Tissue laboratories that study stretched cells, such as heart muscle or injured nerve, need to stretch a living culture, film it and record its electrical signals at the same moment. Today these are three separate experiments. They need a bench cell stretcher with an imaging camera. One person must be able to load a culture, close the instrument and start a run that may last for days.

The culture well follows the 49 × 49 mm electrode-array format, and weighs at most 15 g with 3 ml of medium. The camera is already chosen: C-mount, body 44 × 44 mm, 2 megapixels at 2,000 frames/s, with two M4 threads in its right side. Power and control come from a separate cabinet.

| Need | Target or limit |
|---|---|
| Stretch | 20% radial strain, at 1 per second |
| Life | 10 million stretches |
| Picture | sharp throughout a stretch, without refocusing |
| Picture position | adjustable ±8 mm, both ways |
| Recording | 60 electrodes, during stretching |
| Loading | 100 mm clear above the well |
| Power failure | must not stretch the cells |
| Torn well | its 3 ml must not reach the drive |
| Hand leaning on the camera's support | 50 N downward |
| Knock on the camera | 10 N sideways; the picture comes back |
| Supply | 48 V, 150 W |
| Bench space, with anything that swings out, without plugs | 360 × 320 mm |
| Height, ready for loading | 700 mm |
| Mass | 15 kg |
| Volume | 20 a year |
| Cost to make, without camera, lens and recording electronics | €9,000 |

# The design

**Keeping a stretching membrane in focus**

The cells must grow on something elastic, so the well gets a silicone floor, 0.3 mm thick. To stretch it evenly I press it over a round, hollow indenter. Either the indenter rises into the well or the well comes down over the indenter. A rising indenter would carry the cells about 5 mm toward the lens in every stretch. So the indenter stands still, the well moves, and the middle of the membrane stays at the height of the rim. One error remains. At 20% strain both ways the membrane thins from 0.3 to 0.3/1.44 = 0.21 mm, so the cells sink 0.09 mm. High magnification may show that.

The well's bore is 24 mm and the indenter is 18 mm across. At 5 mm depth a radius of 12 mm becomes 9 + √(3² + 5²) = 14.8 mm, 24% longer if the membrane slides freely. Friction takes some of that from the middle, and I estimate 20% over a greased rim. The indenter is therefore turned from acetal, with its rim rounded R1, polished and wiped with grease for each well. A dry rim would miss the target. I give the drive 6 mm of working stroke, with 0.5 mm more at each end before a rubber stop.

**Ten million short strokes**

A strain of 20% at 1 per second means 5 mm in 0.2 s. Speeding up for half of that and slowing down for the rest takes 0.5 m/s² and 50 mm/s. A small motor and screw could do this, but 10 million strokes, out and back, are 100 km of travel on the same few turns of a nut. I choose a housed voice coil with a position sensor, 35 mm across and 60 mm long, which drives directly. Its flex leads are rated for 100 million strokes.

The moving stage weighs 11.7 N. Unsupported, it would sink when the power fails and stretch the cells, so two coil springs lift it with 14.4 N. At the bottom of the working stroke they push 6 N more than the weight. I allow 10 N for the membrane, so the motor holds 16 N against an estimated continuous rating of 17 N. Acceleration adds 1.2 kg × 0.5 m/s² = 0.6 N, well within the 45 N peak. Holding takes 16/14 = 1.14 A, or 7.8 W in 6 ohm, which leaves through the aluminium mount into the base.

The coil stands under the table, exactly below the well. A yoke and two 8 mm posts carry its force past the indenter to the stage. Two 6 mm hardened shafts in ball bushes, 123 mm apart, guide it. The indenter sits in a blind seat inside a gutter 72 mm across and 4.5 mm deep. No hole within the gutter goes through, so a torn well drains there and not onto the coil.

**Sixty contacts under one lid**

Gold leads on the membrane end at a small board round the well. Sixty spring pins under a hinged lid press on that board with 0.6 N each. Their 36 N also hold the well down against the membrane's 10 N. Pressing such a lid shut by hand would load the stage and its guides. Instead, two latches ride up 15° ramps, 1.6 mm high, and draw the lid down. Latches and hinge both sit on the same tray, so the force stays inside the housing. Two 32-channel headstages sit right on the lid's board, which keeps the unamplified tracks short.

**Carrying the camera**

The lens focuses 36 mm above the cells, yet loading needs 100 mm, so the camera must move up and down. A single column behind the stage would hold it on an arm of about 150 mm. A sliding carriage 71.4 mm high, with 0.25 mm play on each side, would let that arm nod by 0.5/71.4 × 150 = 1 mm. With a column on either side, the optical axis lies only 11 mm from the columns' middle line, and the same play gives 0.08 mm.

The columns are 38.1 × 76.2 mm aluminium T-slot profile, 177.8 mm apart. Polyethylene pads slide on them, and a star knob locks each side. A 79 mm clamping lever would hold more, but locking it with 3 N·m takes 38 N at its tip, and the stand tips at about 39 N, so the user would have to steady the column with the other hand. A hand twists a knob without pulling the stand sideways. With 1 N·m, within reach of a gloved hand, its M8 thread clamps with about 1/(0.2 × 0.008) = 625 N. Friction of 0.1 at two faces then holds some 125 N a side, against 90 N from the hand's 50 N and about 40 N of weight. A 7 mm spacer brings the 40 mm grip in front of the carriage's flanges, where fingers can close round it. The 6.35 mm bridge plate bends 0.03 mm under 50 N, even if I count only the metal beside its 71 mm hole along the whole span. Rubber buffers behind the columns stop the bridge with the lens 17 mm above the well, 5 mm with the focus run out; whether a dropped one stays clear is to be worked out.

Two columns never stand perfectly parallel. The left side plate is dowelled to the bridge plate as the datum. The right one shifts 1 mm either way in slots, and is screwed fast once the bridge is on the columns.

Two crossed slides on size 7 miniature rails centre the picture, ±10 mm each way. Motors would need drives and cables for something that is set once per well, so the cost aim settles on M4 screws, 0.7 mm a turn. In X two opposed screws lock the plate between them. In Y two springs hold it against two screws with 3.3 to 9.7 N.

The lens tube sits in a slit clamp 18 mm high, and the camera stands well above it. A 10 N knock could work the tube in that clamp, so a slotted bar ties the camera to the top slide.

**Making twenty a year**

Casting tools would be shared by only 20 stands a year. The plates of frame, stage, bridge and slides are therefore milled from 6061 in three stock thicknesses, 6.35, 9.5 and 12.7 mm, and most are anodised black against stray light. Seats that must agree are cut in one set-up: the guide and indenter seats in the table, and the rail seats in the bridge plate. Columns and carriages are sawn from stock profile. Shafts, bushes, rails, knobs, lens and voice coil are bought or cut from bought stock.

**Leads, assembly and service**

The motor wires are potted in the coil's cap and never move. The two headstage leads are gripped under the lid's cover and in the table, and a free bow between takes the stroke and the lid's swing. Motor and headstage leads end in sockets on a rear panel. They are wired on the bench, so nothing is soldered inside the stand. The camera's cables run straight to the cabinet.

Coil, yoke and walls go on the base first. Then come the table with guides and indenter, the springs and stage, the panel and the well housing. The columns follow, and the bridge slides on from above with its slides already fitted. Lens and camera go on last. For service the bridge lifts off upward and the panel comes away to the rear.

**Check against the brief**

- Strain and rate: the stroke and speed suffice by calculation; 20% over a greased rim is to be tested. The continuous force isn't shown, with only 1 N to spare on estimates: the coil's 17 N and the membrane's 10 N must be measured, and a larger coil fitted if they leave no margin.
- Life: to be tested. The flex leads are rated for ten times the target, but short strokes are hard on ball bushes, and the coil's bronze bushes slide the same 100 km.
- Sharp picture: to be tested at high zoom, because of the 0.09 mm. A smaller depth of field would need a thinner membrane.
- Picture position: met, ±10 mm for ±8 mm.
- Recording: 60 contacts provided; their steadiness during stretching is to be tested.
- Loading: met, 117 mm from well to lens with the focus drawn in, 105 mm with it run out, for 100 mm.
- Power failure: 2.7 N net lift at the top; whether it beats the bushes' friction is to be tested.
- Torn well: met, the gutter holds 13.7 ml, the well 3 ml.
- 50 N on the support: 250 N of friction hold 90 N while the knobs are freshly tightened; what the pads' creep leaves after days is to be tested.
- 10 N knock: to be tested. A push to the rear can lift the Y slide off its screws, and the springs must bring it back.
- Supply: met by the drive. At its peak of 3.2 A the coil turns 3.2² × 6 = 61 W into heat, and does about 5 W of work, together 66 W of the 150 W.
- Bench space: met, 280 × 285 mm of 360 × 320 mm; the knobs turn within the base's width, and the lid opens within its depth.
- Height: met, 622 mm of 700 mm.
- Mass: met by estimate, 13 kg of 15 kg.
- Cost: not costed. Stock plate and profile, no casting tools and hand-set slides serve it; a priced parts list must still show the €9,000.
- Well: met, 49 × 49 mm, and 12 g of 15 g: board 5.4 g, ring 2.2 g, membrane and film 1 g, medium 3 g.
- One person: to be tried; one locked knob carries the bridge's 40 N alone.

design.py (build123d, millimetres) builds the pieces and their assembly, and ends with product, the parts list, where each made piece names the folder of its shop programs. Its other words: bodies: what moves as one, the first standing still; joins: how the copies of a body hold; joints: a tree, each at 0 in the pose drawn; stops: copies that meet at the end of a range; followers: pushed along until they touch; springs: their two ends; cables: drawn only; order: each copy with the way it comes from, and how far; show: about six seconds of the product at work; pushed: stays until it is moved on; bends: pressed aside as the other moves; yearly: how many are made in a year; spec: the ratings, loads, sizes and flows of such a product; drives: what moves each axis; tools: tool points with their payload. Part 1 of 4:

FILE: design.py
"""Bench cell stretcher with a high-speed camera: a voice coil pulls a culture well down over a fixed indenter."""
import math

from build123d import *


# ---------------------------------------------------------------- fasteners and fits
PITCH = {2: 0.4, 2.5: 0.45, 3: 0.5, 4: 0.7, 5: 0.8, 6: 1, 8: 1.25}
CORE = {2: 1.6, 2.5: 2.05, 3: 2.5, 4: 3.3, 5: 4.2, 6: 5, 8: 6.8}
CLEAR = {2: 2.4, 2.5: 2.9, 3: 3.4, 4: 4.5, 5: 5.5, 6: 6.6, 8: 9}
COUNTERBORE = {2: (4.3, 2.3), 3: (6.2, 3.5), 4: (7.8, 4.5), 8: (14.5, 8.5)}  # diameter, depth
CAP_HEAD = {2: (3.8, 1.5), 2.5: (4.5, 2), 3: (5.5, 2.5), 4: (7, 3), 5: (8.5, 4), 6: (10, 5), 8: (13, 6)}  # ISO 4762: diameter, key
BUTTON_HEAD = {3: (5.7, 1.65, 2), 4: (7.6, 2.2, 2.5)}  # ISO 7380: diameter, height, key
PAN_HEAD = {2: (4, 1.6), 4: (8, 3.1), 6: (12, 4.6)}  # ISO 7045: diameter, height
SUNK_HEAD, CROSS_HEAD = 2.24, 2.1  # ISO 10642 and ISO 7046: head diameter over thread diameter
WASHER = {4: (4.3, 9, 0.8), 6: (6.4, 12, 1.6), 8: (8.4, 16, 1.6)}  # ISO 7089: bore, outside, thickness
NUT = {2: (4, 1.6), 5: (8, 4.7)}  # ISO 4032: across flats, height
LEAD_IN = 0.4  # chamfer at seats and shaft ends
DOWEL, DOWEL_L, DOWEL_IN = 3, 8, 4.5  # ISO 2338 pins, pressed this deep into one piece
DOWEL_PRESS, DOWEL_SLIP = 2.98, 3.05  # their reamed holes: tight in one piece, a slip fit in the other
QUARTER, THREE_EIGHTHS, HALF = 6.35, 9.5, 12.7  # plate thicknesses
AXIS_Y = 11  # lens, well, indenter and voice coil share this upright axis, behind the columns' middle

# ---------------------------------------------------------------- base and columns
FOOT_D, FOOT_H, FOOT_RECESS, FOOT_INSET = 20, 5, 2, (12, 25)  # inset from the sides, and from front and rear
BASE_W, BASE_FRONT, BASE_REAR = 279.4, -152.4, 127
BASE_Z = FOOT_H - FOOT_RECESS
BASE_TOP = BASE_Z + HALF
SPARE_HOLE, SPARE_Y = 7.9, -101.6  # two plain holes, left empty
COLUMN_W, COLUMN_D, COLUMN_H, COLUMN_GAP = 38.1, 76.2, 457.2, 177.8  # 15-series profile 1530
COLUMN_X = (COLUMN_GAP + COLUMN_W) / 2
COLUMN_CORES = [(0, -COLUMN_W / 2), (0, COLUMN_W / 2)]
COLUMN_THREAD = 23
COLUMN_DOWELS = [(14, 33), (-14, -33)]  # in two solid corners: they place and clock a column, which stands upright on its milled foot
SLOT_W, SLOT_LIP, SLOT_INSIDE, SLOT_DEEP = 8.2, 4.5, 18, 12.2  # takes slot-8 nuts

# ---------------------------------------------------------------- table
TABLE_W, TABLE_FRONT, WALL_H = 177.4, -76.2, 88.9
TABLE_L = BASE_REAR - TABLE_FRONT
TABLE_Y = (BASE_REAR + TABLE_FRONT) / 2
TABLE_Z = BASE_TOP + WALL_H
TABLE_TOP = TABLE_Z + THREE_EIGHTHS
WALL_X = (TABLE_W - QUARTER) / 2
WALL_SCREWS, FOOT_DOWELS, WALL_DOWELS = (-88.9, 0, 88.9), (-60, 60), (-70, 70)  # along a wall, from the table's middle
PANEL_H, PANEL_Y = WALL_H - 0.2, BASE_REAR - QUARTER / 2  # the socket panel closes the rear of the bay
PANEL_BACK, PANEL_SCREWS = PANEL_Y - QUARTER / 2, (20, 69)  # its inner face, and the heights of its screws
PANEL_T, DRIVE_Z, DRIVE_RECESS, SIGNAL_X, SIGNAL_Z, SIGNAL_RECESS = 2, 16.5, 26, 30, 50, 28  # its sockets
EARTH_AT = (-17, 31)  # the frame's one earth point, on the socket panel
# GX16 and M12 panel sockets: thread, pins on the circle, their circle, pin, front, flange, flange thickness, back, cup, bore, nut
GX16 = (16, 6, 7.6, 1, 11.5, 19, 2.5, 7.5, 4.5, 13.2, 18)
M12 = (16, 11, 6.5, 0.7, 10, 20, 3, 9, 4, 12, 19)
M12_CORE, M12_INNER = 8.4, (3.4, 5)  # the M12's insert, and its inner circle of pins
BOOT_L, BOOT_WALL, BOOT_BORE, BOOT_NECK = 26, 1.2, 15, 6.5  # boots cover the solder cups; the drive socket's is stretched over its shell
LEAD_D, LEAD_X = 2.5, 26.5  # the headstage leads
GROMMET_AT, GROMMET_D, GROMMET_RIM = (50, 95), 10, (14, 3)  # their holes in the table, from the axis, pass the plugs
SLEEVE_D, SLEEVE_L, SLEEVE_Y = 4, 8, 61  # sleeves grip them under the cover, as strain relief
GUTTER_D, GUTTER_DEEP = 72, 4.5  # round the indenter: it holds 13 ml, and a full well 7

# ---------------------------------------------------------------- stretch drive
STROKE, OVERTRAVEL = 6, 0.5  # the working stroke, and the way from each end of it to a rubber stop
STOP_TO_STOP = STROKE + 2 * OVERTRAVEL
MOUNT_W, MOUNT_FRONT, MOUNT_REAR, MOUNT_BOSS, MOUNT_FLOOR, MOUNT_CHANNEL = 164, -10, 43, 25, 3.2, 10  # y from the axis
MOUNT_SCREWS = [(x, y) for x in (-60, 60) for y in (0, 33)]
MOUNT_DOWELS = [(-72, 16), (72, 16)]
COIL_D, COIL_H, COIL_CAP, COIL_SHAFT, COIL_PCD = 35, 60, 12, 6, 26  # housed voice coil
COIL_BORE, COIL_END, COIL_CORE, COIL_BUSH = 30.5, 4, 23.5, (9, 6)  # its cup, the core in it, and the shaft's bushes
COIL_MAGNET, COIL_POLES = 10, (7.5, 5)  # two opposed magnets, each with a pole under it: 0.4 T in two gaps
COIL_WINDING, COIL_WINDING_Z = (25, 30, 13), (22.5, 40)  # two opposed windings: bore, outside, length; their lower ends
COIL_BOBBIN_Z, COIL_TAIL, COIL_LEAD_Z = 20.5, 11, 5
COIL_OUTLET, COIL_POTTING = 6.5, (12, 17)  # the leads' hole in the cap, and from where to where they are potted in it
COIL_WIRE, SENSOR_WIRE = (1.2, 1, 6.4), (2, -1, 4.2)  # diameter, x and height in that hole; the two motor wires lie to either side
COIL_BOARD, COIL_BOARD_Z, COIL_PIN = (13.4, 29, 0.8), 10, (0.8, 7.6)  # terminal board in the cap: bore, outside, thickness; its two pins: diameter, y
FLEX_R, FLEX_T = 11, 0.1  # two flat flex leads, 3 wide, each wind half a turn round the shaft from that board up to the bobbin
COIL_Z = BASE_TOP + MOUNT_FLOOR
RUBBER_D, RUBBER_BORE, RUBBER_T = 16, 6.2, 2  # end stops of the stroke
YOKE_L, YOKE_W, YOKE_H, YOKE_FLAT, YOKE_END, YOKE_PILOT, YOKE_SEAT = 112, 16, 15, 24, 7, 3, 1.5
YOKE_Z = COIL_Z + COIL_H + RUBBER_T + STOP_TO_STOP
POST_X, POST_D, POST_HOLE, POST_THREAD, POST_SCREW_Z = 46, 8, 9.5, 9, 10  # the lower screws' heads bear this high in the yoke
SEAT_D, TABLE_SEAT, STAGE_SEAT = 13, 4, 2  # seats of the balance springs
BALANCE = dict(wire=0.8, outer=12, active_coils=10, free_length=55)  # two lift the 11.7 N stage to its stops with 14.4 N
GUIDE_Y, SHAFT_D, SHAFT_L = 61.5, 6, 60
SHAFT_EDGE, SHAFT_THREAD = 0.3, 9
SHAFT_GROOVE, DOG = (4.6, 2.6), (2.5, 1, 5)  # root and width; the ISO 4028 dog point in it fixes the stop block's height: diameter, length, screw
BUSH_D, BUSH_L = 12, 19  # linear ball bush 6 x 12 x 19
BUSH_SEAT = BUSH_D + 0.03  # room for retaining compound
FLANGE_D, FLANGE_PCD, FLANGE_BODY, FLANGE_LIP, FLANGE_H = 38.1, 27, 16, 2, 21
STOP_W, STOP_D, STOP_H = 22, 14, 12.7
STOP_Z = TABLE_TOP + QUARTER - FLANGE_H - RUBBER_T - STOP_H
STAGE_W, STAGE_L, STAGE_R, STAGE_HOLE = 143, 165, 4, 40
STAGE_Z = TABLE_TOP + 20.7
STAGE_TOP = STAGE_Z + THREE_EIGHTHS
STAGE_NOTCH = (8, 68)  # width and front end of the leads' notches
SHAFT_GROOVE_Z = STOP_Z + STOP_H / 2 - STAGE_TOP
POST_Z = YOKE_Z + YOKE_H - YOKE_SEAT
POST_L = STAGE_Z + STAGE_SEAT - POST_Z
BALANCE_L = STAGE_Z + STAGE_SEAT - TABLE_TOP + TABLE_SEAT

# ---------------------------------------------------------------- well and its housing, from the axis and the stage's top
WELL_W, WELL_R, BOARD_T, WELL_FLOOR = 49, 3, 1.6, 2.4  # the 49 x 49 electrode-array format
MEMBRANE_W, MEMBRANE_T = 48, 0.3
FILM_T = 0.1  # adhesive film that conducts through its thickness only, from each gold lead to its pad on the board
ELECTRODE_D, ELECTRODE_PAD, ELECTRODE_CIRCLES = 0.1, 0.2, (3.6, 4.4)  # opening in the insulation, the gold pad under it, and the circles they lie on in turn
GOLD_W = (0.05, 0.3)  # a gold lead's width at its electrode, and from the ring outward
MARK_AT, MARK = 21, (1, 0.05)  # a gold cross in each corner, for the mask aligner, the laser and the bonding: length and width of its bars
REGISTER_HOLES, REGISTER_D = [(-MARK_AT, MARK_AT), (MARK_AT, MARK_AT)], 2.1  # two of the crosses are sighted through these holes in film and board
WELL_BOARD_Z = WELL_FLOOR + MEMBRANE_T + FILM_T
RING_D, RING_BORE, RING_H, RING_EDGE = 27, 24, 15.5, 0.3
PADS, PAD_PITCH, PAD_ROW, PAD_SIZE = 15, 2.4, 22.5, (1.8, 2.8)  # contacts on each side of the well
INDENTER_D, INDENTER_BORE, INDENTER_FLANGE, INDENTER_FOOT, INDENTER_SPIGOT = 18, 14, 36, 4, (20, 4)
INDENTER_H = STAGE_TOP + WELL_FLOOR - OVERTRAVEL - TABLE_TOP  # the rim meets the membrane where the working stroke begins
INDENTER_VENT = (2, 14)  # diameter, height
HOUSING_W, TRAY_T, TRAY_FRONT, TRAY_HOLE, TRAY_NOTCH = 100, 4, -51, 26, 57
TRAY_DOWELS = [(-36, 25), (36, 25)]
TAB_OUT, TAB_L = 5, 12  # the tray's tabs under the clamp blocks
HINGE_Y, HINGE_Z, HINGE_L, LUG_W, LUG_L, LUG_TOP = 67, 9.5, 16, 6, 7, 12.5
BRAKE_X, BRAKE_L, BRAKE_TIP = 39, 4, (2, 1, 0.9)  # a nylon-tipped screw presses each hinge pin with 80 N, 130 N mm in all; tip: diameter, out, in
CLAMP_HEEL, CLAMP_RELIEF = 3, 1  # a clamp block stands on its heel and on the tab alone
CLAMP_BLOCK, CLAMP_X, CLAMP_YS, CLAMP_BOLT_X, CLAMP_BOLT_Z = 19, 50.3, (-18, 60), 62, 16.7
LID_TOP, LID_REAR, LID_CORNER, LID_SLOPE, LID_NOSE_R, LID_WINDOW = 14.7, 71, -23, 0.5, 18, 30
LID_NOTCH_X, HINGE_HOLE = HOUSING_W / 2 - LUG_W - 0.2, HINGE_L - LUG_W + 0.5  # the lid between the lugs, and the depth of its pin holes
LID_RELIEF, RELIEF_ENDS = 0.5, (CLAMP_YS[0], 62)  # between these two y the lid clears the tray: it lies on its nose and its hinge pins alone
LEDGE_ENDS, LEDGE_OUT, LEDGE_H = (13, 22), 8.5, 4  # what the latches hold down, along the lid's edge from their pivots
LEDGE_LAND, LEDGE_RAMP = 2.5, 15  # a greased cam, 1.6 high: the latches draw the lid onto its pins, so no hand presses on the stage
REBATE_ENDS, REBATE_DEEP = (10, 26), 9.2  # the latch's room for it
STRIP_H, PIN_D = 4, 1  # working height and barrel of the spring pins
CONTACT_Z = WELL_BOARD_Z + BOARD_T + STRIP_H
CONTACT_OUTLINE = [(-46, 54.5), (-46, -21), (-22, -33), (22, -33), (46, -21), (46, 54.5)]
CONTACT_SCREWS = [(-20, -28), (20, -28), (-41.5, 26), (41.5, 26)]
HEADSTAGE_AT, HEADSTAGE, HEADSTAGE_ROOM, HEADER = (LEAD_X, 45.5), (24, 15.5, 1.2), (28, 18), (21.6, 3.4, 4.4)
PLUG, PLUG_NOSE, PLUG_KEY, PLUG_Y = (8.2, 6, 2.5), (6.2, 3, 1.4), 0.4, 1.5  # the lead's plug on a headstage; its nose stands off centre
HEADSTAGE_Z = CONTACT_Z + BOARD_T + HEADER[2]
PLUG_Z = HEADSTAGE_Z + HEADSTAGE[2] + PLUG[2] / 2
REFERENCE_AT, REFERENCE_D, REFERENCE_L = (33, 14), 3, 9.5  # posts for the bath electrodes' clips: reference on the left, ground on the right
REFERENCE_TAIL, REFERENCE_HOLE = 1.5, 4.5  # they are soldered into the contact board and pass the lid without touching it
COVER_T, COVER_FRONT, COVER_STEP, COVER_NOTCH, COVER_ROOM = 5, 20, (37, 28), (11, 57), 3.6
COVER_SCREWS, THUMB_SCREW = [(x, y) for x in (-31.5, 31.5) for y in (33, 58.5)], (7, 4, 8)  # knurled head, its height, shank
DRAIN_AT, DRAIN_D, DRAIN_OUT = (8, 64), 0.6, 3.2  # under the cover, each lead's drain wire is screwed to the lid; the wire, and how far beside the lead it leaves the plug
DRAIN_TAG, TOOTHED = (3.2, 5.5, 0.3, 10.5, 3, 1.4), (3.2, 6, 0.4)  # M3 solder tag: bore, ring, sheet, screw to eye, tail, eye; DIN 6798 washer, drawn flat
DRAIN_ROOM, DRAIN_WAY = (18, 8), 59  # a tag's room in the cover, and the rear wall of the wire's way to it
BARE_SEAT = 6.5  # left free of anodising under each earthing washer, tag and cover screw
LATCH_AT, LATCH_R, LATCH_FRONT, LATCH_TIP, LATCH_T = (42.5, -33.5), 5.5, -50, 11, 9.7
LATCH_PLAY = 0.2  # over the ledge
WAVE, WAVE_ROOM = (4.3, 9, 0.5), 0.8  # DIN 137 wave washer, drawn flat: bore, outside, strip; its waves press in this room, 0.3 short of solid
PIVOT_HEAD, PIVOT_SHOULDER, PIVOT_THREAD = (7, 1.8), (4, 2), 4.5  # DIN 923 M3 shoulder screw
LATCH_SEAT = TRAY_T - PIVOT_SHOULDER[1] + WAVE_ROOM

# ---------------------------------------------------------------- bridge
CARRIAGE_Z, CARRIAGE_H, CARRIAGE_L, CARRIAGE_LEG, CARRIAGE_REACH = 333.5, 71.4, 139.7, 8, 47.6  # 15-series double-flange bearing
CARRIAGE_BACK = 31.75  # from the column's middle to the face that the side plate bears on
CARRIAGE_HOLES, CARRIAGE_FLANGE_Y = (-19.05, 19.05), 60.3
PAD_W, PAD_T, PAD_KEY, PAD_GAP, PAD_PLAY = 28, 4, (7.4, 5), 29, 0.25
PAD_LEAD_IN, KEY_SET_BACK = 1, 3  # chamfered ends, then round-nosed keys, lead a carriage onto its column
KNOB_Z = CARRIAGE_Z + CARRIAGE_H / 2
KNOB_Y = -COLUMN_D / 2 - PAD_T - CARRIAGE_LEG
KNOB_D, KNOB_H, KNOB_NECK, KNOB_BOSS, KNOB_STUD = 40, 26, (16, 13), (12, 18), 30  # neck, and the stud's boss in it: diameter, length
KNOB_SPACER = 7  # brings the grip in front of the carriage's flanges, clear for the fingers
BRIDGE_DOWN, BRIDGE_UP = 100, 140  # down to 33 over the membrane, where the 2x lens focuses at 36; up and off the columns
BRIDGE_STOP, BUFFER = (PAD_W, HALF, 25.4), (PAD_W, 12, 10)
BRIDGE_STOP_Z = CARRIAGE_Z - BRIDGE_DOWN - BUFFER[2]
SIDE_X = COLUMN_X - CARRIAGE_BACK - THREE_EIGHTHS / 2
SIDE_SCREWS, SIDE_DOWELS = (-30, 10, 50), (-15, 35)
# A foot milled square within 0.02 across its width leans the column 0.2 at the carriage, and 0.05 over the bridge's travel; the pads have 0.25 a side.
SIDE_FLOAT, DOWEL_SLOT = 1, 3.1  # the right side plate shifts so far each way in slots, to suit the columns as they stand; width of its dowels' slots
BRIDGE_W, BRIDGE_HOLE = 175, 71
BRIDGE_Z = CARRIAGE_Z + CARRIAGE_H
BRIDGE_TOP = BRIDGE_Z + QUARTER

# ---------------------------------------------------------------- camera slides
TRAVEL = 10  # each way
RAIL_L, RAIL_W, RAIL_H, RAIL_PITCH, RAIL_HOLES = 128, 7, 4.8, 15, 9  # miniature profile rail, size 7
RUNNER_L, RUNNER_W, RUNNER_H, RUNNER_HOLES, RUNNER_AT = 22.5, 17, 8, (8, 12), 42.5
X_RAIL_Y, Y_RAIL_X, Y_RAIL_Y = 55, 42.5, 2
RAIL_SEAT_W, RAIL_SEAT, RUNNER_GRIP = 8, 0.5, 3  # each rail is pushed against its seat's inner wall; plate under a runner screw's head
SLIDE_W, X_REAR, X_SLOT, Y_REAR, Y_HOLE = 110, 74, (44, 66), 70, 41
SCREW_TAB_W, SCREW_TAB_H, SCREW_TAB_T, SCREW_TAB_HOLES = 25, 23, 5, (-8.5, 8.5)
TAB_THREAD = 6.5  # in the X plate's front edge, to either side of the runners' screws
X_FRONT = SCREW_TAB_T - CARRIAGE_L / 2
Y_FRONT = X_FRONT + TRAVEL
X_RAIL_Z = BRIDGE_TOP - RAIL_SEAT
X_PLATE_Z = X_RAIL_Z + RUNNER_H
X_PLATE_TOP = X_PLATE_Z + QUARTER
Y_RAIL_Z = X_PLATE_TOP - RAIL_SEAT
Y_PLATE_Z = Y_RAIL_Z + RUNNER_H
Y_PLATE_TOP = Y_PLATE_Z + QUARTER
X_LEVEL, Y_LEVEL = X_PLATE_Z + QUARTER / 2, Y_PLATE_Z + QUARTER / 2
BLOCK_L, BLOCK_H, BLOCK_SCREWS = 31.7, 19, (-7.5, 7.5)
BLOCK_X, BLOCK_Y = SLIDE_W / 2 + TRAVEL + HALF / 2, (BLOCK_L - CARRIAGE_L) / 2
SCREW_TAB_X = (SLIDE_W - SCREW_TAB_W) / 2
X_SCREW_L, X_SCREW_PLAY = 35, 0.02  # both X screws are run up to the plate, and lock it between them
Y_SCREW_L = 2 * TRAVEL + SCREW_TAB_T  # a Y screw's head seats on its tab at the end of the travel
ANCHOR_SPAN, Y_ANCHOR_SPAN, ANCHOR_OUT, SPRING_OUT = 25.5, 40, 6.2, 3.9  # spring anchors: apart on X and on Y, standing out, and where the spring hangs on them
TENSION = dict(wire=0.35, outer=4, active_coils=22, free_length=13.3)
Y_TENSION = dict(wire=0.45, outer=4.5, active_coils=34, free_length=21.6)  # two keep the Y plate on its screws, with 3.3 to 9.7 N
Y_STOP_AT = (Y_RAIL_X - 7, Y_RAIL_Y + RUNNER_AT + RUNNER_L / 2 + TRAVEL + CAP_HEAD[3][0] / 2)

# ---------------------------------------------------------------- optics
TUBE_D = 39.4
CLAMP_H, CLAMP_HALF, CLAMP_LUG, CLAMP_SLIT, CLAMP_SCREW_X = 18, 25, (-36, -20, 12), 1.6, -29.5  # lug: its outer end, front and rear
EAR_Y, EAR_T, EAR_ENDS, EAR_SCREWS = 23, 8, (-50, 38), (-44, 32.2)
UPRIGHT_W, UPRIGHT_SCREWS, UPRIGHT_SEAT = 100, (-22, 22), 4
UPRIGHT_Y = AXIS_Y + EAR_Y + EAR_T + HALF / 2
MOUNT_FACE = 532.7  # height of the C-mount flange
C_MOUNT = (25.4, 0.794, 3.8)  # C-mount, 1 inch x 32 threads: diameter, pitch, length
LENS_THREAD, FRONT_THREAD, FOCUS, FOCUS_LEAD = 28, 24, 12, 8
COUPLER_END, ADAPTER_END, ZOOM_WINDOW, ZOOM_END, HELICOID_END, FOCUS_END = -22, -143.7, (-198, -179), -202, -236, -247  # down from the flange
ZOOM_D, ZOOM_WAIST, ZOOM_WINDOW_W, FOCUS_D, GRIP_D, FOCUS_GROOVES = 37.8, 31.5, 25, 35.8, 37.2, range(-222, -240, -3)
COUPLER_SCREWS = [(-10.5, -60, TUBE_D)]  # locking screws on the barrel: height, angle, the barrel's diameter
ADAPTER_SCREWS = [(-42, -25, TUBE_D), (-66, -145, TUBE_D), (-135, -145, TUBE_D)]
ZOOM_SCREWS = [(-155, -150, ZOOM_D), (-155, -30, ZOOM_D)]
LENS_SCREWS = COUPLER_SCREWS + ADAPTER_SCREWS + ZOOM_SCREWS
CAMERA_W, CAMERA_FOOT, CAMERA_TOP = 44, 11.8, 72.3  # up from the flange
BULGE_W, BULGE_OUT, BULGE_Z = 36, 13, (15, 26, 47)
BAR_X, BAR_Y, BAR_W, BAR_H, BAR_SCREWS = 43.7, AXIS_Y - 6, 25.4, 183, (-7, 7)
BAR_SLOT, BAR_HOLE_Z = (136, 54), 173  # the slot's middle and length
STEADY_Z, SPACER_D = 37.6, 12  # the steadying screw, up from the flange
CAMERA_BLOCK_W, CAMERA_BLOCK_T = 40, 12  # its corners pass the bar by 1 as the camera is screwed on
SPACER_L = BAR_X - QUARTER / 2 - CAMERA_W / 2 - CAMERA_BLOCK_T
CAMERA_BLOCK_Z, CAMERA_TONGUE, CAMERA_SCREWS, CAMERA_SEAT = (10, 26.5, 48.5), 18, [(-14, 18.5), (14, 18.5)], 5

UP = (Align.CENTER, Align.CENTER, Align.MIN)
DOWN = (Align.CENTER, Align.CENTER, Align.MAX)
SIDES = (-1, 1)
FRONT, REAR, LEFT, RIGHT, ABOVE, BELOW = (0, -1, 0), (0, 1, 0), (-1, 0, 0), (1, 0, 0), (0, 0, 1), (0, 0, -1)


# ================================================================ features
def facing(origin, way, x_dir=None):
    """A place on a face whose outside lies toward `way`; holes and screws go in against it."""
    return Location(Plane(origin, x_dir=x_dir, z_dir=way))


def top(points, z):
    return [Location((x, y, z)) for x, y in points]


def under(points, z=0):
    return [facing((x, y, z), (0, 0, -1)) for x, y in points]


def circle_of(diameter, count, start=0, centre=(0, 0)):
    turns = [math.radians(start + 360 * k / count) for k in range(count)]
    return [(centre[0] + diameter / 2 * math.cos(t), centre[1] + diameter / 2 * math.sin(t)) for t in turns]


def bore(d, depth):
    Cylinder(d / 2, depth, align=DOWN, mode=Mode.SUBTRACT)


def sink(d, wide):
    Cone(d / 2, wide / 2, (wide - d) / 2, align=DOWN, mode=Mode.SUBTRACT)


def seat(d, depth):
    bore(d, depth)
    sink(d, d + 2 * LEAD_IN)


def counterbored(m, depth):
    bore(CLEAR[m], depth)
    bore(*COUNTERBORE[m])


def countersunk(m, depth, head=SUNK_HEAD):
    bore(CLEAR[m], depth)
    sink(CLEAR[m], head * m)


def runner_hole():
    bore(CLEAR[2], QUARTER)
    bore(COUNTERBORE[2][0], QUARTER - RUNNER_GRIP)


def drill_point(d, depth):
    bore(d, depth)
    with Locations((0, 0, -depth)):
        Cone(0, d / 2, 0.3 * d, align=DOWN, mode=Mode.SUBTRACT)


def tapped(m, depth):
    """A blind thread, with its core hole three pitches deeper."""
    drill_point(CORE[m], depth + 3 * PITCH[m])
    bore(m, depth)


def reamer_pilot(d):
    """The stock drill that goes before a reamer."""
    return round(20 * (d - 0.2)) / 20


def reamed(d, depth):
    """A blind reamed hole, with its pilot a little deeper."""
    drill_point(reamer_pilot(d), depth + 0.6)
    seat(d, depth)


def turned(profile):
    """A body of revolution about z from (diameter, z) points."""
    with BuildPart() as part:
        with BuildSketch(Plane.XZ):
            Polygon(*[(d / 2, z) for d, z in profile], align=None)
        revolve(axis=Axis.Z)
    return part.part


def tube(outside, inside, z0, z1, edge=0):
    if not edge:
        return turned([(inside, z0), (outside, z0), (outside, z1), (inside, z1)])
    return turned([(inside, z0), (outside - 2 * edge, z0), (outside, z0 + edge), (outside, z1 - edge), (outside - 2 * edge, z1), (inside, z1)])


def near(sketch, points):
    """The sketch's corners that lie at these points."""
    return [v for v in sketch.vertices() if any(math.dist((v.X, v.Y), p) < 0.01 for p in points)]


def both(points):
    return [(s * x, y) for s in SIDES for x, y in points]


# ================================================================ hole patterns that two pieces share
COLUMN_SCREWS = [(s * COLUMN_X, y) for s in SIDES for _, y in COLUMN_CORES]
TABLE_SCREWS = [(s * WALL_X, TABLE_Y + y) for s in SIDES for y in WALL_SCREWS]
TABLE_DOWELS = [(s * WALL_X, TABLE_Y + y) for s in SIDES for y in WALL_DOWELS]
BASE_SCREWS = TABLE_SCREWS + [(x, AXIS_Y + y) for x, y in MOUNT_SCREWS]
BASE_DOWELS = ([(s * WALL_X, TABLE_Y + y) for s in SIDES for y in FOOT_DOWELS] + [(x, AXIS_Y + y) for x, y in MOUNT_DOWELS]
               + [(s * COLUMN_X + x, y) for s in SIDES for x, y in COLUMN_DOWELS])
FEET = [(s * (BASE_W / 2 - FOOT_INSET[0]), y) for s in SIDES for y in (BASE_FRONT + FOOT_INSET[1], BASE_REAR - FOOT_INSET[1])]
COIL_SCREWS = circle_of(COIL_PCD, 3, 30)
GUIDES = [(0, s * GUIDE_Y) for s in SIDES]
POSTS = [(s * POST_X, 0) for s in SIDES]
FLANGE_SCREWS = [p for guide in GUIDES for p in circle_of(FLANGE_PCD, 4, 0, guide)]
INDENTER_SCREWS = circle_of(FLANGE_PCD, 3, 90)
CLAMP_BOLTS = both([(CLAMP_BOLT_X, y) for y in CLAMP_YS])
ALONG_RAIL = [RAIL_PITCH * (k - RAIL_HOLES // 2) for k in range(RAIL_HOLES)]
X_RAIL_SCREWS = [(x, s * X_RAIL_Y) for s in SIDES for x in ALONG_RAIL]
Y_RAIL_SCREWS = [(s * Y_RAIL_X, Y_RAIL_Y + y) for s in SIDES for y in ALONG_RAIL]
X_RUNNERS = [(a * RUNNER_AT, s * X_RAIL_Y) for s in SIDES for a in SIDES]
Y_RUNNERS = [(s * Y_RAIL_X, Y_RAIL_Y + a * RUNNER_AT) for s in SIDES for a in SIDES]
ON_RUNNER = [(a * RUNNER_HOLES[0] / 2, b * RUNNER_HOLES[1] / 2) for a in SIDES for b in SIDES]
X_RUNNER_SCREWS = [(x + a, y + b) for x, y in X_RUNNERS for a, b in ON_RUNNER]
Y_RUNNER_SCREWS = [(x + b, y + a) for x, y in Y_RUNNERS for a, b in ON_RUNNER]
BRIDGE_SCREWS = both([(SIDE_X, y) for y in SIDE_SCREWS])
BRIDGE_DOWELS = both([(SIDE_X, y) for y in SIDE_DOWELS])
SCREW_BLOCK_SCREWS = both([(BLOCK_X, BLOCK_Y + y) for y in BLOCK_SCREWS])
TAB_SCREWS = [s * SCREW_TAB_X + x for s in SIDES for x in SCREW_TAB_HOLES]
TAB_Y = X_FRONT - SCREW_TAB_T / 2
TAB_FRONT = X_FRONT - SCREW_TAB_T
ANCHOR_X, ANCHOR_Y = SCREW_TAB_X + ANCHOR_SPAN, TAB_Y + Y_ANCHOR_SPAN
SEAT_OFFSET = (RAIL_SEAT_W - RAIL_W) / 2  # from a rail's middle out to its seat's


def from_axis(points):
    return [(x, y + AXIS_Y) for x, y in points]


def lid_edge(x):
    """The y of the lid's slanted front edge."""
    return LID_CORNER - LID_SLOPE * (HOUSING_W / 2 - abs(x))


# On the lid's right slanted edge, abreast of the latch's pivot: x runs along the edge toward the nose, y out from it.
LID_SLANT = math.degrees(math.atan(LID_SLOPE))
PIVOT_OUT = (lid_edge(LATCH_AT[0]) - LATCH_AT[1]) * math.cos(math.radians(LID_SLANT))
EDGE_FROM_PIVOT = Rot(0, 0, 180 + LID_SLANT) * Pos(0, -PIVOT_OUT)
LEDGE_PLACE = Pos(*LATCH_AT, TRAY_T) * EDGE_FROM_PIVOT
LEDGE_TIP = LEDGE_H - (LEDGE_OUT - LEDGE_LAND) * math.tan(math.radians(LEDGE_RAMP))


# ================================================================ frame
def make_base_plate():
    with BuildPart() as plate:
        with Locations((0, (BASE_FRONT + BASE_REAR) / 2)):
            Box(BASE_W, BASE_REAR - BASE_FRONT, HALF, align=UP)
        with Locations(top(both([(WALL_X, SPARE_Y)]), HALF)):
            bore(SPARE_HOLE, HALF)
        with Locations(top(BASE_DOWELS, HALF)):
            reamed(DOWEL_PRESS, DOWEL_IN)
        with Locations(under(COLUMN_SCREWS)):
            counterbored(8, HALF)
        with Locations(under(BASE_SCREWS)):
            counterbored(3, HALF)
        with Locations(under(from_axis(COIL_SCREWS))):  # the voice coil's screws come out through these
            bore(7.5, HALF)
        with Locations(under(FEET)):
            bore(FOOT_D + 1, FOOT_RECESS)
    return plate.part


def column_section():
    half = [(SLOT_W / 2 + 0.6, 0), (SLOT_W / 2, -0.6), (SLOT_W / 2, -SLOT_LIP), (SLOT_INSIDE / 2, -SLOT_LIP), (SLOT_INSIDE / 2, -7), (4.5, -SLOT_DEEP)]
    faces = [Location((0, s * COLUMN_D / 2), 90 - 90 * s) for s in SIDES] + [Location((s * COLUMN_W / 2, y), -90 * s) for s in SIDES for _, y in COLUMN_CORES]
    hollow = [(4.5, -12.2), (11, -7), (15.5, -7), (15.5, 7), (11, 7), (4.5, 12.2)]
    with BuildSketch() as section:
        RectangleRounded(COLUMN_W, COLUMN_D, 2)
        with Locations(faces):
            Polygon(*[(-x, y) for x, y in half], *half[::-1], align=None, mode=Mode.SUBTRACT)
            with Locations([(x, 0) for x in (-13, -9, 9, 13)]):  # fine lines beside each slot
                Polygon((-0.6, 0), (0, -0.4), (0.6, 0), align=None, mode=Mode.SUBTRACT)
        Polygon(*hollow, *[(-x, -y) for x, y in hollow], align=None, mode=Mode.SUBTRACT)
        with Locations(COLUMN_CORES):
            Circle(CORE[8] / 2, mode=Mode.SUBTRACT)
    return section.sketch


def make_column():
    with BuildPart() as column:
        extrude(column_section(), amount=COLUMN_H, dir=(0, 0, 1))
        with Locations(under(COLUMN_CORES)):
            bore(8, COLUMN_THREAD)
        with Locations(under(COLUMN_DOWELS)):
            reamed(DOWEL_SLIP, DOWEL_IN)
    return column.part


def make_table_wall():
    with BuildPart() as wall:  # y counts from the table's middle; the socket panel lies on the rear end
        with Locations((0, -QUARTER / 2)):
            Box(QUARTER, TABLE_L - QUARTER, WALL_H, align=UP)
        with Locations([facing((0, PANEL_BACK - TABLE_Y, z), REAR) for z in PANEL_SCREWS]):
            tapped(3, 8)
        with Locations(under([(0, y) for y in WALL_SCREWS])):
            tapped(3, 8)
        with Locations(top([(0, y) for y in WALL_SCREWS], WALL_H)):
            tapped(3, 8)
        with Locations(under([(0, y) for y in FOOT_DOWELS])):
            reamed(DOWEL_SLIP, DOWEL_IN)
        with Locations(top([(0, y) for y in WALL_DOWELS], WALL_H)):
            reamed(DOWEL_PRESS, DOWEL_IN)
    return wall.part


def make_socket_panel():
    with BuildPart() as panel:
        Box(TABLE_W, QUARTER, PANEL_H, align=UP)
        for x, z, socket, recess in [(0, DRIVE_Z, GX16, DRIVE_RECESS)] + [(s * SIGNAL_X, SIGNAL_Z, M12, SIGNAL_RECESS) for s in SIDES]:
            with Locations(facing((x, QUARTER / 2, z), REAR)):
                bore(recess, QUARTER - PANEL_T)
                bore(socket[0] + 0.2, QUARTER)
        with Locations(facing((EARTH_AT[0], QUARTER / 2, EARTH_AT[1]), REAR)):
            bore(3, QUARTER)
        with Locations([facing((s * WALL_X, QUARTER / 2, z), REAR) for s in SIDES for z in PANEL_SCREWS]):
            bore(CLEAR[3], QUARTER)
    return panel.part


def make_table():
    t = THREE_EIGHTHS
    with BuildPart() as table:
        with Locations((0, TABLE_Y)):
            Box(TABLE_W, TABLE_L, t, align=UP)
        with Locations(top(TABLE_SCREWS, t)):
            bore(CLEAR[3], t)
        with Locations(under(TABLE_DOWELS)):
            reamed(DOWEL_SLIP, DOWEL_IN)
        with Locations(top(from_axis(GUIDES), t)):
            seat(FLANGE_BODY, t)
        with Locations(top(from_axis(FLANGE_SCREWS), t)):
            bore(3, t)
        with BuildSketch(Plane.XY.offset(t)):  # no hole inside the gutter goes through, so nothing drips on the voice coil
            with Locations((0, AXIS_Y)):
                Circle(GUTTER_D / 2)
                Circle(INDENTER_FLANGE / 2, mode=Mode.SUBTRACT)
        extrude(amount=-GUTTER_DEEP, mode=Mode.SUBTRACT)
        with Locations((0, AXIS_Y, t)):
            seat(INDENTER_SPIGOT[0], GUTTER_DEEP)
        with Locations(top(from_axis(INDENTER_SCREWS), t)):
            tapped(3, 5.5)
        with Locations(top(from_axis(POSTS), t)):
            bore(POST_HOLE, t)
            seat(SEAT_D, TABLE_SEAT)
        with Locations(top(from_axis(both([GROMMET_AT])), t)):
            seat(GROMMET_D, t)
    return table.part


def make_actuator_mount():
    with BuildPart() as mount:
        with BuildSketch() as outline:
            with Locations((0, (MOUNT_FRONT + MOUNT_REAR) / 2)):
                Rectangle(MOUNT_W, MOUNT_REAR - MOUNT_FRONT)
            Circle(MOUNT_BOSS)
            fillet([v for v in outline.vertices() if abs(v.X) < MOUNT_BOSS and abs(v.Y - MOUNT_FRONT) < 0.01], 7)
        extrude(amount=HALF)
        with Locations((0, 0, HALF)):
            seat(COIL_D, HALF - MOUNT_FLOOR)
            Box(MOUNT_CHANNEL, MOUNT_REAR, HALF - MOUNT_FLOOR, align=(Align.CENTER, Align.MIN, Align.MAX), mode=Mode.SUBTRACT)  # way of the leads
        with Locations(under(COIL_SCREWS)):
            countersunk(3, MOUNT_FLOOR)
        with Locations(under(MOUNT_SCREWS)):
            tapped(3, 8)
        with Locations(under(MOUNT_DOWELS)):
            reamed(DOWEL_SLIP, DOWEL_IN)
    return mount.part


# ================================================================ stretch drive
def make_yoke():
    with BuildPart() as yoke:
        with BuildSketch(Plane.XZ):
            half = [(YOKE_FLAT / 2, 0), (YOKE_L / 2, YOKE_H - YOKE_END), (YOKE_L / 2, YOKE_H)]
            Polygon(*half, *[(-x, z) for x, z in half[::-1]], align=None)
        extrude(amount=YOKE_W / 2, both=True)
        with Locations((0, 0, YOKE_H)):
            counterbored(3, YOKE_H)
        with Locations(under([(0, 0)])):
            seat(COIL_SHAFT, YOKE_PILOT)
        with Locations(top(POSTS, YOKE_H)):
            bore(CLEAR[4], YOKE_H)
            seat(POST_D + 0.1, YOKE_SEAT)
        with Locations(under(POSTS)):
            bore(COUNTERBORE[4][0], POST_SCREW_Z)
    return yoke.part


def make_drive_post():
    with BuildPart() as post:
        add(tube(POST_D, 0, 0, POST_L, LEAD_IN))
        with Locations(top([(0, 0)], POST_L) + under([(0, 0)])):
            tapped(4, POST_THREAD)
    return post.part


def make_guide_shaft():
    root, wide = SHAFT_GROOVE
    with BuildPart() as shaft:
        add(tube(SHAFT_D - 0.01, 0, -SHAFT_L, 0, SHAFT_EDGE))  # 6 g6
        add(tube(SHAFT_D + 1, root, SHAFT_GROOVE_Z - wide / 2, SHAFT_GROOVE_Z + wide / 2), mode=Mode.SUBTRACT)
        tapped(4, SHAFT_THREAD)
    return shaft.part


# The flange's underside lies on z = 0; the ball bush is bonded in from below, up to the lip, and ends flush.
FLANGE_END = QUARTER - FLANGE_H
FLANGE_OUTSIDE = [(FLANGE_BODY - 1, FLANGE_END), (FLANGE_BODY - 0.04, FLANGE_END + 0.5), (FLANGE_BODY - 0.04, 0), (FLANGE_D, 0), (FLANGE_D, QUARTER - 0.5), (FLANGE_D - 1, QUARTER)]
FLANGE_INSIDE = [(BUSH_SEAT + 2 * LEAD_IN, FLANGE_END), (BUSH_SEAT, FLANGE_END + LEAD_IN), (BUSH_SEAT, QUARTER - FLANGE_LIP), (SHAFT_D + 1, QUARTER - FLANGE_LIP), (SHAFT_D + 1, QUARTER)]


def make_guide_flange():
    with BuildPart() as flange:
        add(turned(FLANGE_OUTSIDE + FLANGE_INSIDE[::-1]))
        with Locations(top(circle_of(FLANGE_PCD, 4), QUARTER)):
            counterbored(3, QUARTER)
    return flange.part


def make_stop_block():
    with BuildPart() as block:
        Box(STOP_W, STOP_D, STOP_H, align=UP)
        with Locations((0, 0, STOP_H)):
            seat(SHAFT_D, STOP_H)
        with Locations(facing((0, -STOP_D / 2, STOP_H / 2), (0, -1, 0))):
            bore(4, STOP_D / 2)
    return block.part


def make_stop_washer():
    with BuildPart() as ring:
        Cylinder(RUBBER_D / 2, RUBBER_T, align=UP)
        Hole(RUBBER_BORE / 2)
    return ring.part


def make_balance_spring():
    return tube(BALANCE["outer"], BALANCE["outer"] - 2 * BALANCE["wire"], 0, BALANCE_L)


# The rim is rounded at its outside and falls inward. It is polished, and wiped with PFPE grease for each well, so the membrane slides (friction 0.1).
INDENTER_RIM = 1
INDENTER_OUTSIDE = [(INDENTER_SPIGOT[0] - 1, -INDENTER_SPIGOT[1]), (INDENTER_SPIGOT[0] - 0.05, 0.5 - INDENTER_SPIGOT[1]), (INDENTER_SPIGOT[0] - 0.05, 0),
                    (INDENTER_FLANGE, 0), (INDENTER_FLANGE, INDENTER_FOOT), (INDENTER_D, INDENTER_FOOT), (INDENTER_D, INDENTER_H)]
INDENTER_INSIDE = [(INDENTER_BORE + 1.4, INDENTER_H), (INDENTER_BORE, INDENTER_H - 0.7), (INDENTER_BORE, INDENTER_FOOT + 4), (0, INDENTER_FOOT + 4 - 0.3 * INDENTER_BORE)]


def make_indenter():
    with BuildPart() as indenter:
        add(turned([(0, -INDENTER_SPIGOT[1])] + INDENTER_OUTSIDE + INDENTER_INSIDE))
        fillet(indenter.edges().group_by(Axis.Z)[-1].sort_by(SortBy.RADIUS)[-1], INDENTER_RIM)
        with Locations(top(INDENTER_SCREWS, INDENTER_FOOT)):
            bore(CLEAR[3], INDENTER_FOOT)
        with Locations(facing((0, -INDENTER_D / 2, INDENTER_VENT[1]), (0, -1, 0))):  # no air is shut in under the membrane
            bore(INDENTER_VENT[0], INDENTER_D / 2)
    return indenter.part


def make_stage():
    t = THREE_EIGHTHS
    with BuildPart() as stage:
        with BuildSketch():
            RectangleRounded(STAGE_W, STAGE_L, STAGE_R)
            Circle(STAGE_HOLE / 2, mode=Mode.SUBTRACT)
            with Locations(both([(LEAD_X, STAGE_L / 2)])):
                SlotOverall(STAGE_L - 2 * STAGE_NOTCH[1], STAGE_NOTCH[0], rotation=90, mode=Mode.SUBTRACT)
        extrude(amount=t)
        with Locations(top(GUIDES, t)):
            bore(SHAFT_D, t)
        with Locations(under(GUIDES)):
            sink(SHAFT_D, SHAFT_D + 2 * LEAD_IN)
        with Locations([facing((0, s * STAGE_L / 2, t / 2), (0, s, 0)) for s in SIDES]):
            bore(4, STAGE_L / 2 - GUIDE_Y)
        with Locations(top(POSTS, t)):
            counterbored(4, t)
        with Locations(under(POSTS)):
            seat(SEAT_D, STAGE_SEAT)
        with Locations(top(CLAMP_BOLTS, t)):
            bore(5, t)
        with Locations(top(TRAY_DOWELS, t)):
            reamed(DOWEL_PRESS, DOWEL_IN)
    return stage.part


# ================================================================ well and housing
def make_tray():
    half, rear = HOUSING_W / 2, HINGE_Y + LUG_L / 2
    with BuildPart() as tray:
        with BuildSketch() as outline:
            with Locations((0, (TRAY_FRONT + rear) / 2)):
                Rectangle(HOUSING_W, rear - TRAY_FRONT)
            with Locations([(0, y) for y in CLAMP_YS]):
                Rectangle(HOUSING_W + 2 * TAB_OUT, TAB_L)
            with Locations((0, rear)):
                Rectangle(HOUSING_W - 2 * LUG_W, 2 * (rear - TRAY_NOTCH), mode=Mode.SUBTRACT)
            roots = both([(half, y + s * TAB_L / 2) for y in CLAMP_YS for s in SIDES] + [(half - LUG_W, TRAY_NOTCH), (half, TRAY_FRONT)])
            fillet(near(outline, roots), 3.2)
            Circle(TRAY_HOLE / 2, mode=Mode.SUBTRACT)
        extrude(amount=TRAY_T)
        with Locations(both([(half - LUG_W / 2, HINGE_Y)])):
            Box(LUG_W, LUG_L, LUG_TOP, align=UP)
        with BuildSketch(Plane.XY.offset(WELL_FLOOR)):
            RectangleRounded(WELL_W + 0.2, WELL_W + 0.2, WELL_R)
        extrude(amount=TRAY_T, mode=Mode.SUBTRACT)
        with Locations([facing((s * half, HINGE_Y, HINGE_Z), (s, 0, 0)) for s in SIDES]):
            seat(DOWEL_PRESS, LUG_W)
        with Locations(under(TRAY_DOWELS)):
            seat(DOWEL_SLIP, TRAY_T)
        with Locations(under(both([LATCH_AT]))):
            bore(PIVOT_SHOULDER[0] + 0.1, TRAY_T)
            bore(WAVE[1] + 0.5, LATCH_SEAT)
    return tray.part


def make_clamp_block():
    with BuildPart() as block:  # x = 0 is the side toward the housing
        Box(CLAMP_BLOCK, CLAMP_BLOCK, THREE_EIGHTHS, align=(Align.MIN, Align.CENTER, Align.MIN))
        Box(TAB_OUT, CLAMP_BLOCK, TRAY_T, align=(Align.MIN, Align.CENTER, Align.MIN), mode=Mode.SUBTRACT)
        Box(CLAMP_BLOCK - CLAMP_HEEL, CLAMP_BLOCK, CLAMP_RELIEF, align=(Align.MIN, Align.CENTER, Align.MIN), mode=Mode.SUBTRACT)
        with Locations((CLAMP_BOLT_X - CLAMP_X, 0, THREE_EIGHTHS)):
            bore(CLEAR[5], THREE_EIGHTHS)
    return block.part


def make_membrane():
    # PDMS, spun and patterned on a glass carrier, and cut out last. It stays on the glass until board and ring are bonded to it.
    # 60 gold leads run on its top, from the middle out to under the spring pins; at 0.05 um they are not drawn
    with BuildPart() as membrane:
        with BuildSketch():
            RectangleRounded(MEMBRANE_W, MEMBRANE_W, WELL_R)
        extrude(amount=MEMBRANE_T)
    return membrane.part


def well_frame(width):
    with BuildSketch() as frame:
        RectangleRounded(width, width, WELL_R)
        Circle(RING_D / 2 + 0.1, mode=Mode.SUBTRACT)
        with Locations(REGISTER_HOLES):
            Circle(REGISTER_D / 2, mode=Mode.SUBTRACT)
    return frame.sketch


def make_contact_film():
    with BuildPart() as film:
        extrude(well_frame(MEMBRANE_W), amount=FILM_T)
    return film.part


def make_well_board():
    with BuildPart() as board:
        extrude(well_frame(WELL_W), amount=BOARD_T)
    return board.part


def make_well_ring():
    with BuildPart() as ring:
        add(tube(RING_D, RING_BORE, 0, RING_H, RING_EDGE))
        fillet(ring.edges().group_by(Axis.Z)[0].sort_by(SortBy.RADIUS)[0], RING_EDGE)  # the stretched membrane bends round this edge
    return ring.part


def contact_outline(grow=0):
    with BuildSketch() as outline:
        Polygon(*CONTACT_OUTLINE, align=None)
        fillet(outline.vertices(), 3)
        if grow:
            offset(amount=grow)
    return outline.sketch


def make_contact_board():
    with BuildPart() as board:
        extrude(contact_outline(), amount=BOARD_T, dir=(0, 0, 1))
        with Locations((0, 0, BOARD_T)):
            bore(LID_WINDOW, BOARD_T)
        with Locations(top(CONTACT_SCREWS, BOARD_T)):
            bore(2.7, BOARD_T)
        with Locations(top(both([REFERENCE_AT]), BOARD_T)):
            bore(REFERENCE_TAIL + 0.1, BOARD_T)
    return board.part


def ledge():
    """The lid's right ledge: a ramp, on which the latch draws the lid down, and a level land, where it stays."""
    a, b = LEDGE_ENDS
    corners = [(b + 4, -1), (b + 4, 0), (b, 0), (b, LEDGE_OUT), (a, LEDGE_OUT), (a, 0), (a - 4, 0), (a - 4, -1)]
    with BuildPart() as part:
        with BuildSketch() as outline:
            Polygon(*corners, align=None)
            fillet(near(outline, [corners[2], corners[5]]), 3.2)
            fillet(near(outline, corners[3:5]), 3)
        extrude(amount=LEDGE_H)
        with BuildSketch(Plane.YZ):
            Polygon((LEDGE_LAND, LEDGE_H), (LEDGE_OUT, LEDGE_TIP), (LEDGE_OUT + 1, LEDGE_TIP), (LEDGE_OUT + 1, LEDGE_H), align=None)
        extrude(amount=b + 4, mode=Mode.SUBTRACT)
    return LEDGE_PLACE * part.part

def make_lid():
    half, ceiling = HOUSING_W / 2, CONTACT_Z + BOARD_T
    notch_x, notch_y, right_ledge = LID_NOTCH_X, TRAY_NOTCH + 1, ledge()
    with BuildPart() as lid:
        with BuildSketch(Plane.XY.offset(TRAY_T)) as outline:
            side = [(half, LID_CORNER), (half, notch_y), (notch_x, notch_y), (notch_x, LID_REAR)]
            Polygon((0, lid_edge(0)), *side, *[(-x, y) for x, y in side[::-1]], align=None)
            fillet(near(outline, [(0, lid_edge(0))]), LID_NOSE_R)
            fillet(near(outline, both([(notch_x, notch_y), (half, LID_CORNER)])), 3.2)
        extrude(amount=LID_TOP - TRAY_T)
        add(right_ledge)
        mirror(right_ledge, about=Plane.YZ)
        with Locations((0, sum(RELIEF_ENDS) / 2, TRAY_T)):
            Box(HOUSING_W, RELIEF_ENDS[1] - RELIEF_ENDS[0], LID_RELIEF, align=UP, mode=Mode.SUBTRACT)
        extrude(contact_outline(0.5), amount=ceiling, dir=(0, 0, 1), mode=Mode.SUBTRACT)
        with BuildSketch(Plane.XY.offset(ceiling)):  # room for the spring pins' solder joints
            RectangleRounded(WELL_W, WELL_W, 3.2)
        extrude(amount=1.2, mode=Mode.SUBTRACT)
        with BuildSketch(Plane.XY.offset(TRAY_T)):
            with Locations(both([HEADSTAGE_AT])):
                RectangleRounded(*HEADSTAGE_ROOM, 3.2)
        extrude(amount=LID_TOP, mode=Mode.SUBTRACT)
        with Locations((0, 0, LID_TOP)):
            seat(LID_WINDOW, LID_TOP)
        with Locations(top(CONTACT_SCREWS, LID_TOP)):
            bore(2.5, LID_TOP)
        with Locations(top(COVER_SCREWS, LID_TOP)):
            bore(3, LID_TOP)
        with Locations(top(both([DRAIN_AT]), LID_TOP)):
            tapped(3, 6.5)
        with Locations(top(both([REFERENCE_AT]), LID_TOP)):
            bore(REFERENCE_HOLE, LID_TOP)
        with Locations(top(both([(BRAKE_X, HINGE_Y)]), LID_TOP)):
            bore(4, LID_TOP)
        with Locations([facing((s * notch_x, HINGE_Y, HINGE_Z), (s, 0, 0)) for s in SIDES]):
            reamed(DOWEL_SLIP, HINGE_HOLE)
    return lid.part


def drain_room():
    """Round the right drain tag, with the wire's way from the headstage's room."""
    (x, y), (long, wide), front = DRAIN_AT, DRAIN_ROOM, HEADSTAGE_AT[1]
    inner, outer = x - wide / 2, x - wide / 2 + long
    corners = [(inner, y - wide / 2), (inner, y + wide / 2), (outer, y + wide / 2), (outer, DRAIN_WAY), (LEAD_X, DRAIN_WAY), (LEAD_X, front), (outer - wide, front), (outer - wide, y - wide / 2)]
    with BuildSketch() as room:
        Polygon(*corners[::-1], align=None)
        fillet(near(room, corners[:3]), 3.2)
        fillet(near(room, [corners[3], corners[7]]), 1)
    return room.sketch


def make_headstage_cover():
    half, (step_x, step_y), (notch_x, notch_y), right_room = HOUSING_W / 2, COVER_STEP, COVER_NOTCH, drain_room()
    with BuildPart() as cover:
        with BuildSketch() as outline:
            side = [(notch_x, notch_y), (notch_x, step_y), (step_x, step_y), (step_x, COVER_FRONT), (half, COVER_FRONT), (half, LID_REAR)]
            Polygon(*side, *[(-x, y) for x, y in side[::-1]], align=None)
            fillet(near(outline, both([side[0], side[2]])), 3.2)
            fillet(near(outline, both([side[1], side[3], side[4]])), 2)
        extrude(amount=COVER_T)
        with BuildSketch():  # rooms of the headstages and the drain tags, and grooves for the leads
            with Locations(both([HEADSTAGE_AT])):
                RectangleRounded(*HEADSTAGE_ROOM, 3.2)
            with Locations(both([(LEAD_X, HEADSTAGE_AT[1])])):
                Rectangle(4.5, LID_REAR, align=(Align.CENTER, Align.MIN))
            add(right_room)
            mirror(right_room, about=Plane.YZ)
        extrude(amount=COVER_ROOM, mode=Mode.SUBTRACT)
        with Locations(top(COVER_SCREWS, COVER_T)):
            bore(CLEAR[3], COVER_T)
    return cover.part


def latch(side):
    """Drawn shut, about its pivot; the rear edge follows the lid's."""
    x0, y0 = LATCH_AT
    gap = (lid_edge(x0) - y0) - LATCH_R * math.hypot(1, LID_SLOPE)
    edge = lambda x: (x - x0, lid_edge(x) - gap - y0)
    corners = [edge(LATCH_TIP), (LATCH_TIP - x0, LATCH_FRONT - y0), (LATCH_R, LATCH_FRONT - y0), edge(x0 + LATCH_R)]
    with BuildPart() as part:
        with BuildSketch() as outline:
            Polygon(*corners, align=None)
            fillet(near(outline, corners[3:]), LATCH_R)
            fillet(near(outline, corners[:3]), 3)
        extrude(amount=LATCH_T)
        with BuildSketch():  # the rebate whose roof rides up the lid's ledge
            with Locations(EDGE_FROM_PIVOT * Pos(sum(REBATE_ENDS) / 2, 0)):
                RectangleRounded(REBATE_ENDS[1] - REBATE_ENDS[0], 2 * REBATE_DEEP, 3.2)
        extrude(amount=LEDGE_H + LATCH_PLAY, mode=Mode.SUBTRACT)
        with Locations(under([(0, 0)])):
            tapped(3, PIVOT_THREAD + 1)
        if side < 0:
            mirror(about=Plane.YZ, mode=Mode.REPLACE)
    return part.part


def make_left_latch():
    return latch(-1)


def make_right_latch():
    return latch(1)


# ================================================================ bridge
CARRIAGE_INSIDE = COLUMN_D / 2 + PAD_T + PAD_PLAY
CARRIAGE_WEB = COLUMN_W / 2 + PAD_T + PAD_PLAY


def carriage_section():
    """About the column's middle, with the web toward +x."""
    tip, leg = CARRIAGE_BACK - CARRIAGE_REACH, CARRIAGE_INSIDE + CARRIAGE_LEG
    half = [(CARRIAGE_BACK, CARRIAGE_L / 2), (CARRIAGE_WEB, CARRIAGE_L / 2), (CARRIAGE_WEB, leg), (tip, leg), (tip, CARRIAGE_INSIDE), (CARRIAGE_WEB, CARRIAGE_INSIDE)]
    with BuildSketch() as section:
        Polygon(*half, *[(x, -y) for x, y in half[::-1]], align=None)
        fillet(section.vertices(), 0.8)
    return section.sketch


def pad_places():
    """Where the pads' backs lie in a carriage: front, rear, and two on the web."""
    mid, along = CARRIAGE_H / 2, (0, 0, 1)
    legs = [facing((0, s * CARRIAGE_INSIDE, mid), (0, -s, 0), along) for s in SIDES]
    return legs + [facing((CARRIAGE_WEB, y, mid), (-1, 0, 0), along) for _, y in COLUMN_CORES]


def pad_screw_places():
    walls = [CARRIAGE_LEG] * 2 + [CARRIAGE_BACK - CARRIAGE_WEB] * 2
    return [pad * facing((x, 0, -wall), (0, 0, -1)) for pad, wall in zip(pad_places(), walls) for x in CARRIAGE_HOLES]


def flange_screw_places():
    return [facing((CARRIAGE_WEB, s * CARRIAGE_FLANGE_Y, CARRIAGE_H / 2 + z), (-1, 0, 0)) for s in SIDES for z in CARRIAGE_HOLES]


def make_carriage():
    with BuildPart() as carriage:
        extrude(carriage_section(), amount=CARRIAGE_H, dir=(0, 0, 1))
        with Locations(pad_screw_places()):
            countersunk(4, 10, CROSS_HEAD)
        with Locations(flange_screw_places()):
            bore(CLEAR[6], 10)
        with Locations([facing((0, s * (CARRIAGE_INSIDE + CARRIAGE_LEG), CARRIAGE_H / 2), (0, s, 0)) for s in SIDES]):
            bore(CLEAR[8], CARRIAGE_LEG)
    return carriage.part


def make_slide_pad():
    high, key = PAD_T + PAD_KEY[1], (CARRIAGE_H - PAD_GAP) / 2 - KEY_SET_BACK
    with BuildPart() as pad:
        Box(CARRIAGE_H, PAD_W, PAD_T, align=UP)
        chamfer(pad.edges().filter_by(Axis.Y).group_by(Axis.Z)[-1], PAD_LEAD_IN)
        with BuildSketch():  # the key stops short of the knob's nut
            with Locations(both([((PAD_GAP + key) / 2, 0)])):
                SlotOverall(key, PAD_KEY[0])
        extrude(amount=high)
        with Locations(top([(x, 0) for x in CARRIAGE_HOLES], high)):
            bore(4, high)
        with Locations((0, 0, PAD_T)):
            bore(CLEAR[8], PAD_T)
    return pad.part


def make_bridge_stop():
    with BuildPart() as stop:  # it lies on the column at y = 0, and the buffer on it at z = 0
        Box(*BRIDGE_STOP, align=(Align.CENTER, Align.MIN, Align.MAX))
        with Locations(facing((0, BRIDGE_STOP[1], -BRIDGE_STOP[2] / 2), REAR)):
            bore(CLEAR[8], BRIDGE_STOP[1])
    return stop.part


def make_bridge_buffer():
    with BuildPart() as buffer:
        with BuildSketch():
            RectangleRounded(*BUFFER[:2], 1)
        extrude(amount=BUFFER[2])
    return buffer.part


def make_knob_spacer():
    return tube(KNOB_NECK[0], CLEAR[8], 0, KNOB_SPACER, LEAD_IN)


def make_side_plate():
    t = THREE_EIGHTHS
    with BuildPart() as plate:
        Box(t, CARRIAGE_L, CARRIAGE_H, align=UP)
        with Locations([facing((t / 2, s * CARRIAGE_FLANGE_Y, CARRIAGE_H / 2 + z), (1, 0, 0)) for s in SIDES for z in CARRIAGE_HOLES]):
            bore(6, t)
        with Locations(top([(0, y) for y in SIDE_SCREWS], CARRIAGE_H)):
            tapped(4, 10.5)
        with Locations(top([(0, y) for y in SIDE_DOWELS], CARRIAGE_H)):
            reamed(DOWEL_PRESS, DOWEL_IN)
    return plate.part


def make_bridge_plate():
    with BuildPart() as plate:
        with BuildSketch():
            Rectangle(BRIDGE_W, CARRIAGE_L)
            with Locations((0, AXIS_Y)):
                Circle(BRIDGE_HOLE / 2, mode=Mode.SUBTRACT)
            with Locations([(SIDE_X, y) for y in SIDE_SCREWS]):  # the right side floats until its screws are tightened
                SlotCenterToCenter(2 * SIDE_FLOAT, CLEAR[4], mode=Mode.SUBTRACT)
            with Locations([(SIDE_X, y) for y in SIDE_DOWELS]):
                SlotCenterToCenter(2 * SIDE_FLOAT, DOWEL_SLOT, mode=Mode.SUBTRACT)
        extrude(amount=QUARTER)
        with BuildSketch(Plane.XY.offset(QUARTER)):
            with Locations([(0, s * (X_RAIL_Y + SEAT_OFFSET)) for s in SIDES]):
                SlotCenterToCenter(RAIL_L, RAIL_SEAT_W)
        extrude(amount=-RAIL_SEAT, mode=Mode.SUBTRACT)
        with Locations(top([(-SIDE_X, y) for y in SIDE_SCREWS], QUARTER)):  # the left side is the datum
            bore(CLEAR[4], QUARTER)
        with Locations(under([(-SIDE_X, y) for y in SIDE_DOWELS])):
            seat(DOWEL_SLIP, QUARTER)
        with Locations(top(X_RAIL_SCREWS, QUARTER)):
            bore(2, QUARTER)
        with Locations(top(SCREW_BLOCK_SCREWS, QUARTER)):
            bore(3, QUARTER)
    return plate.part
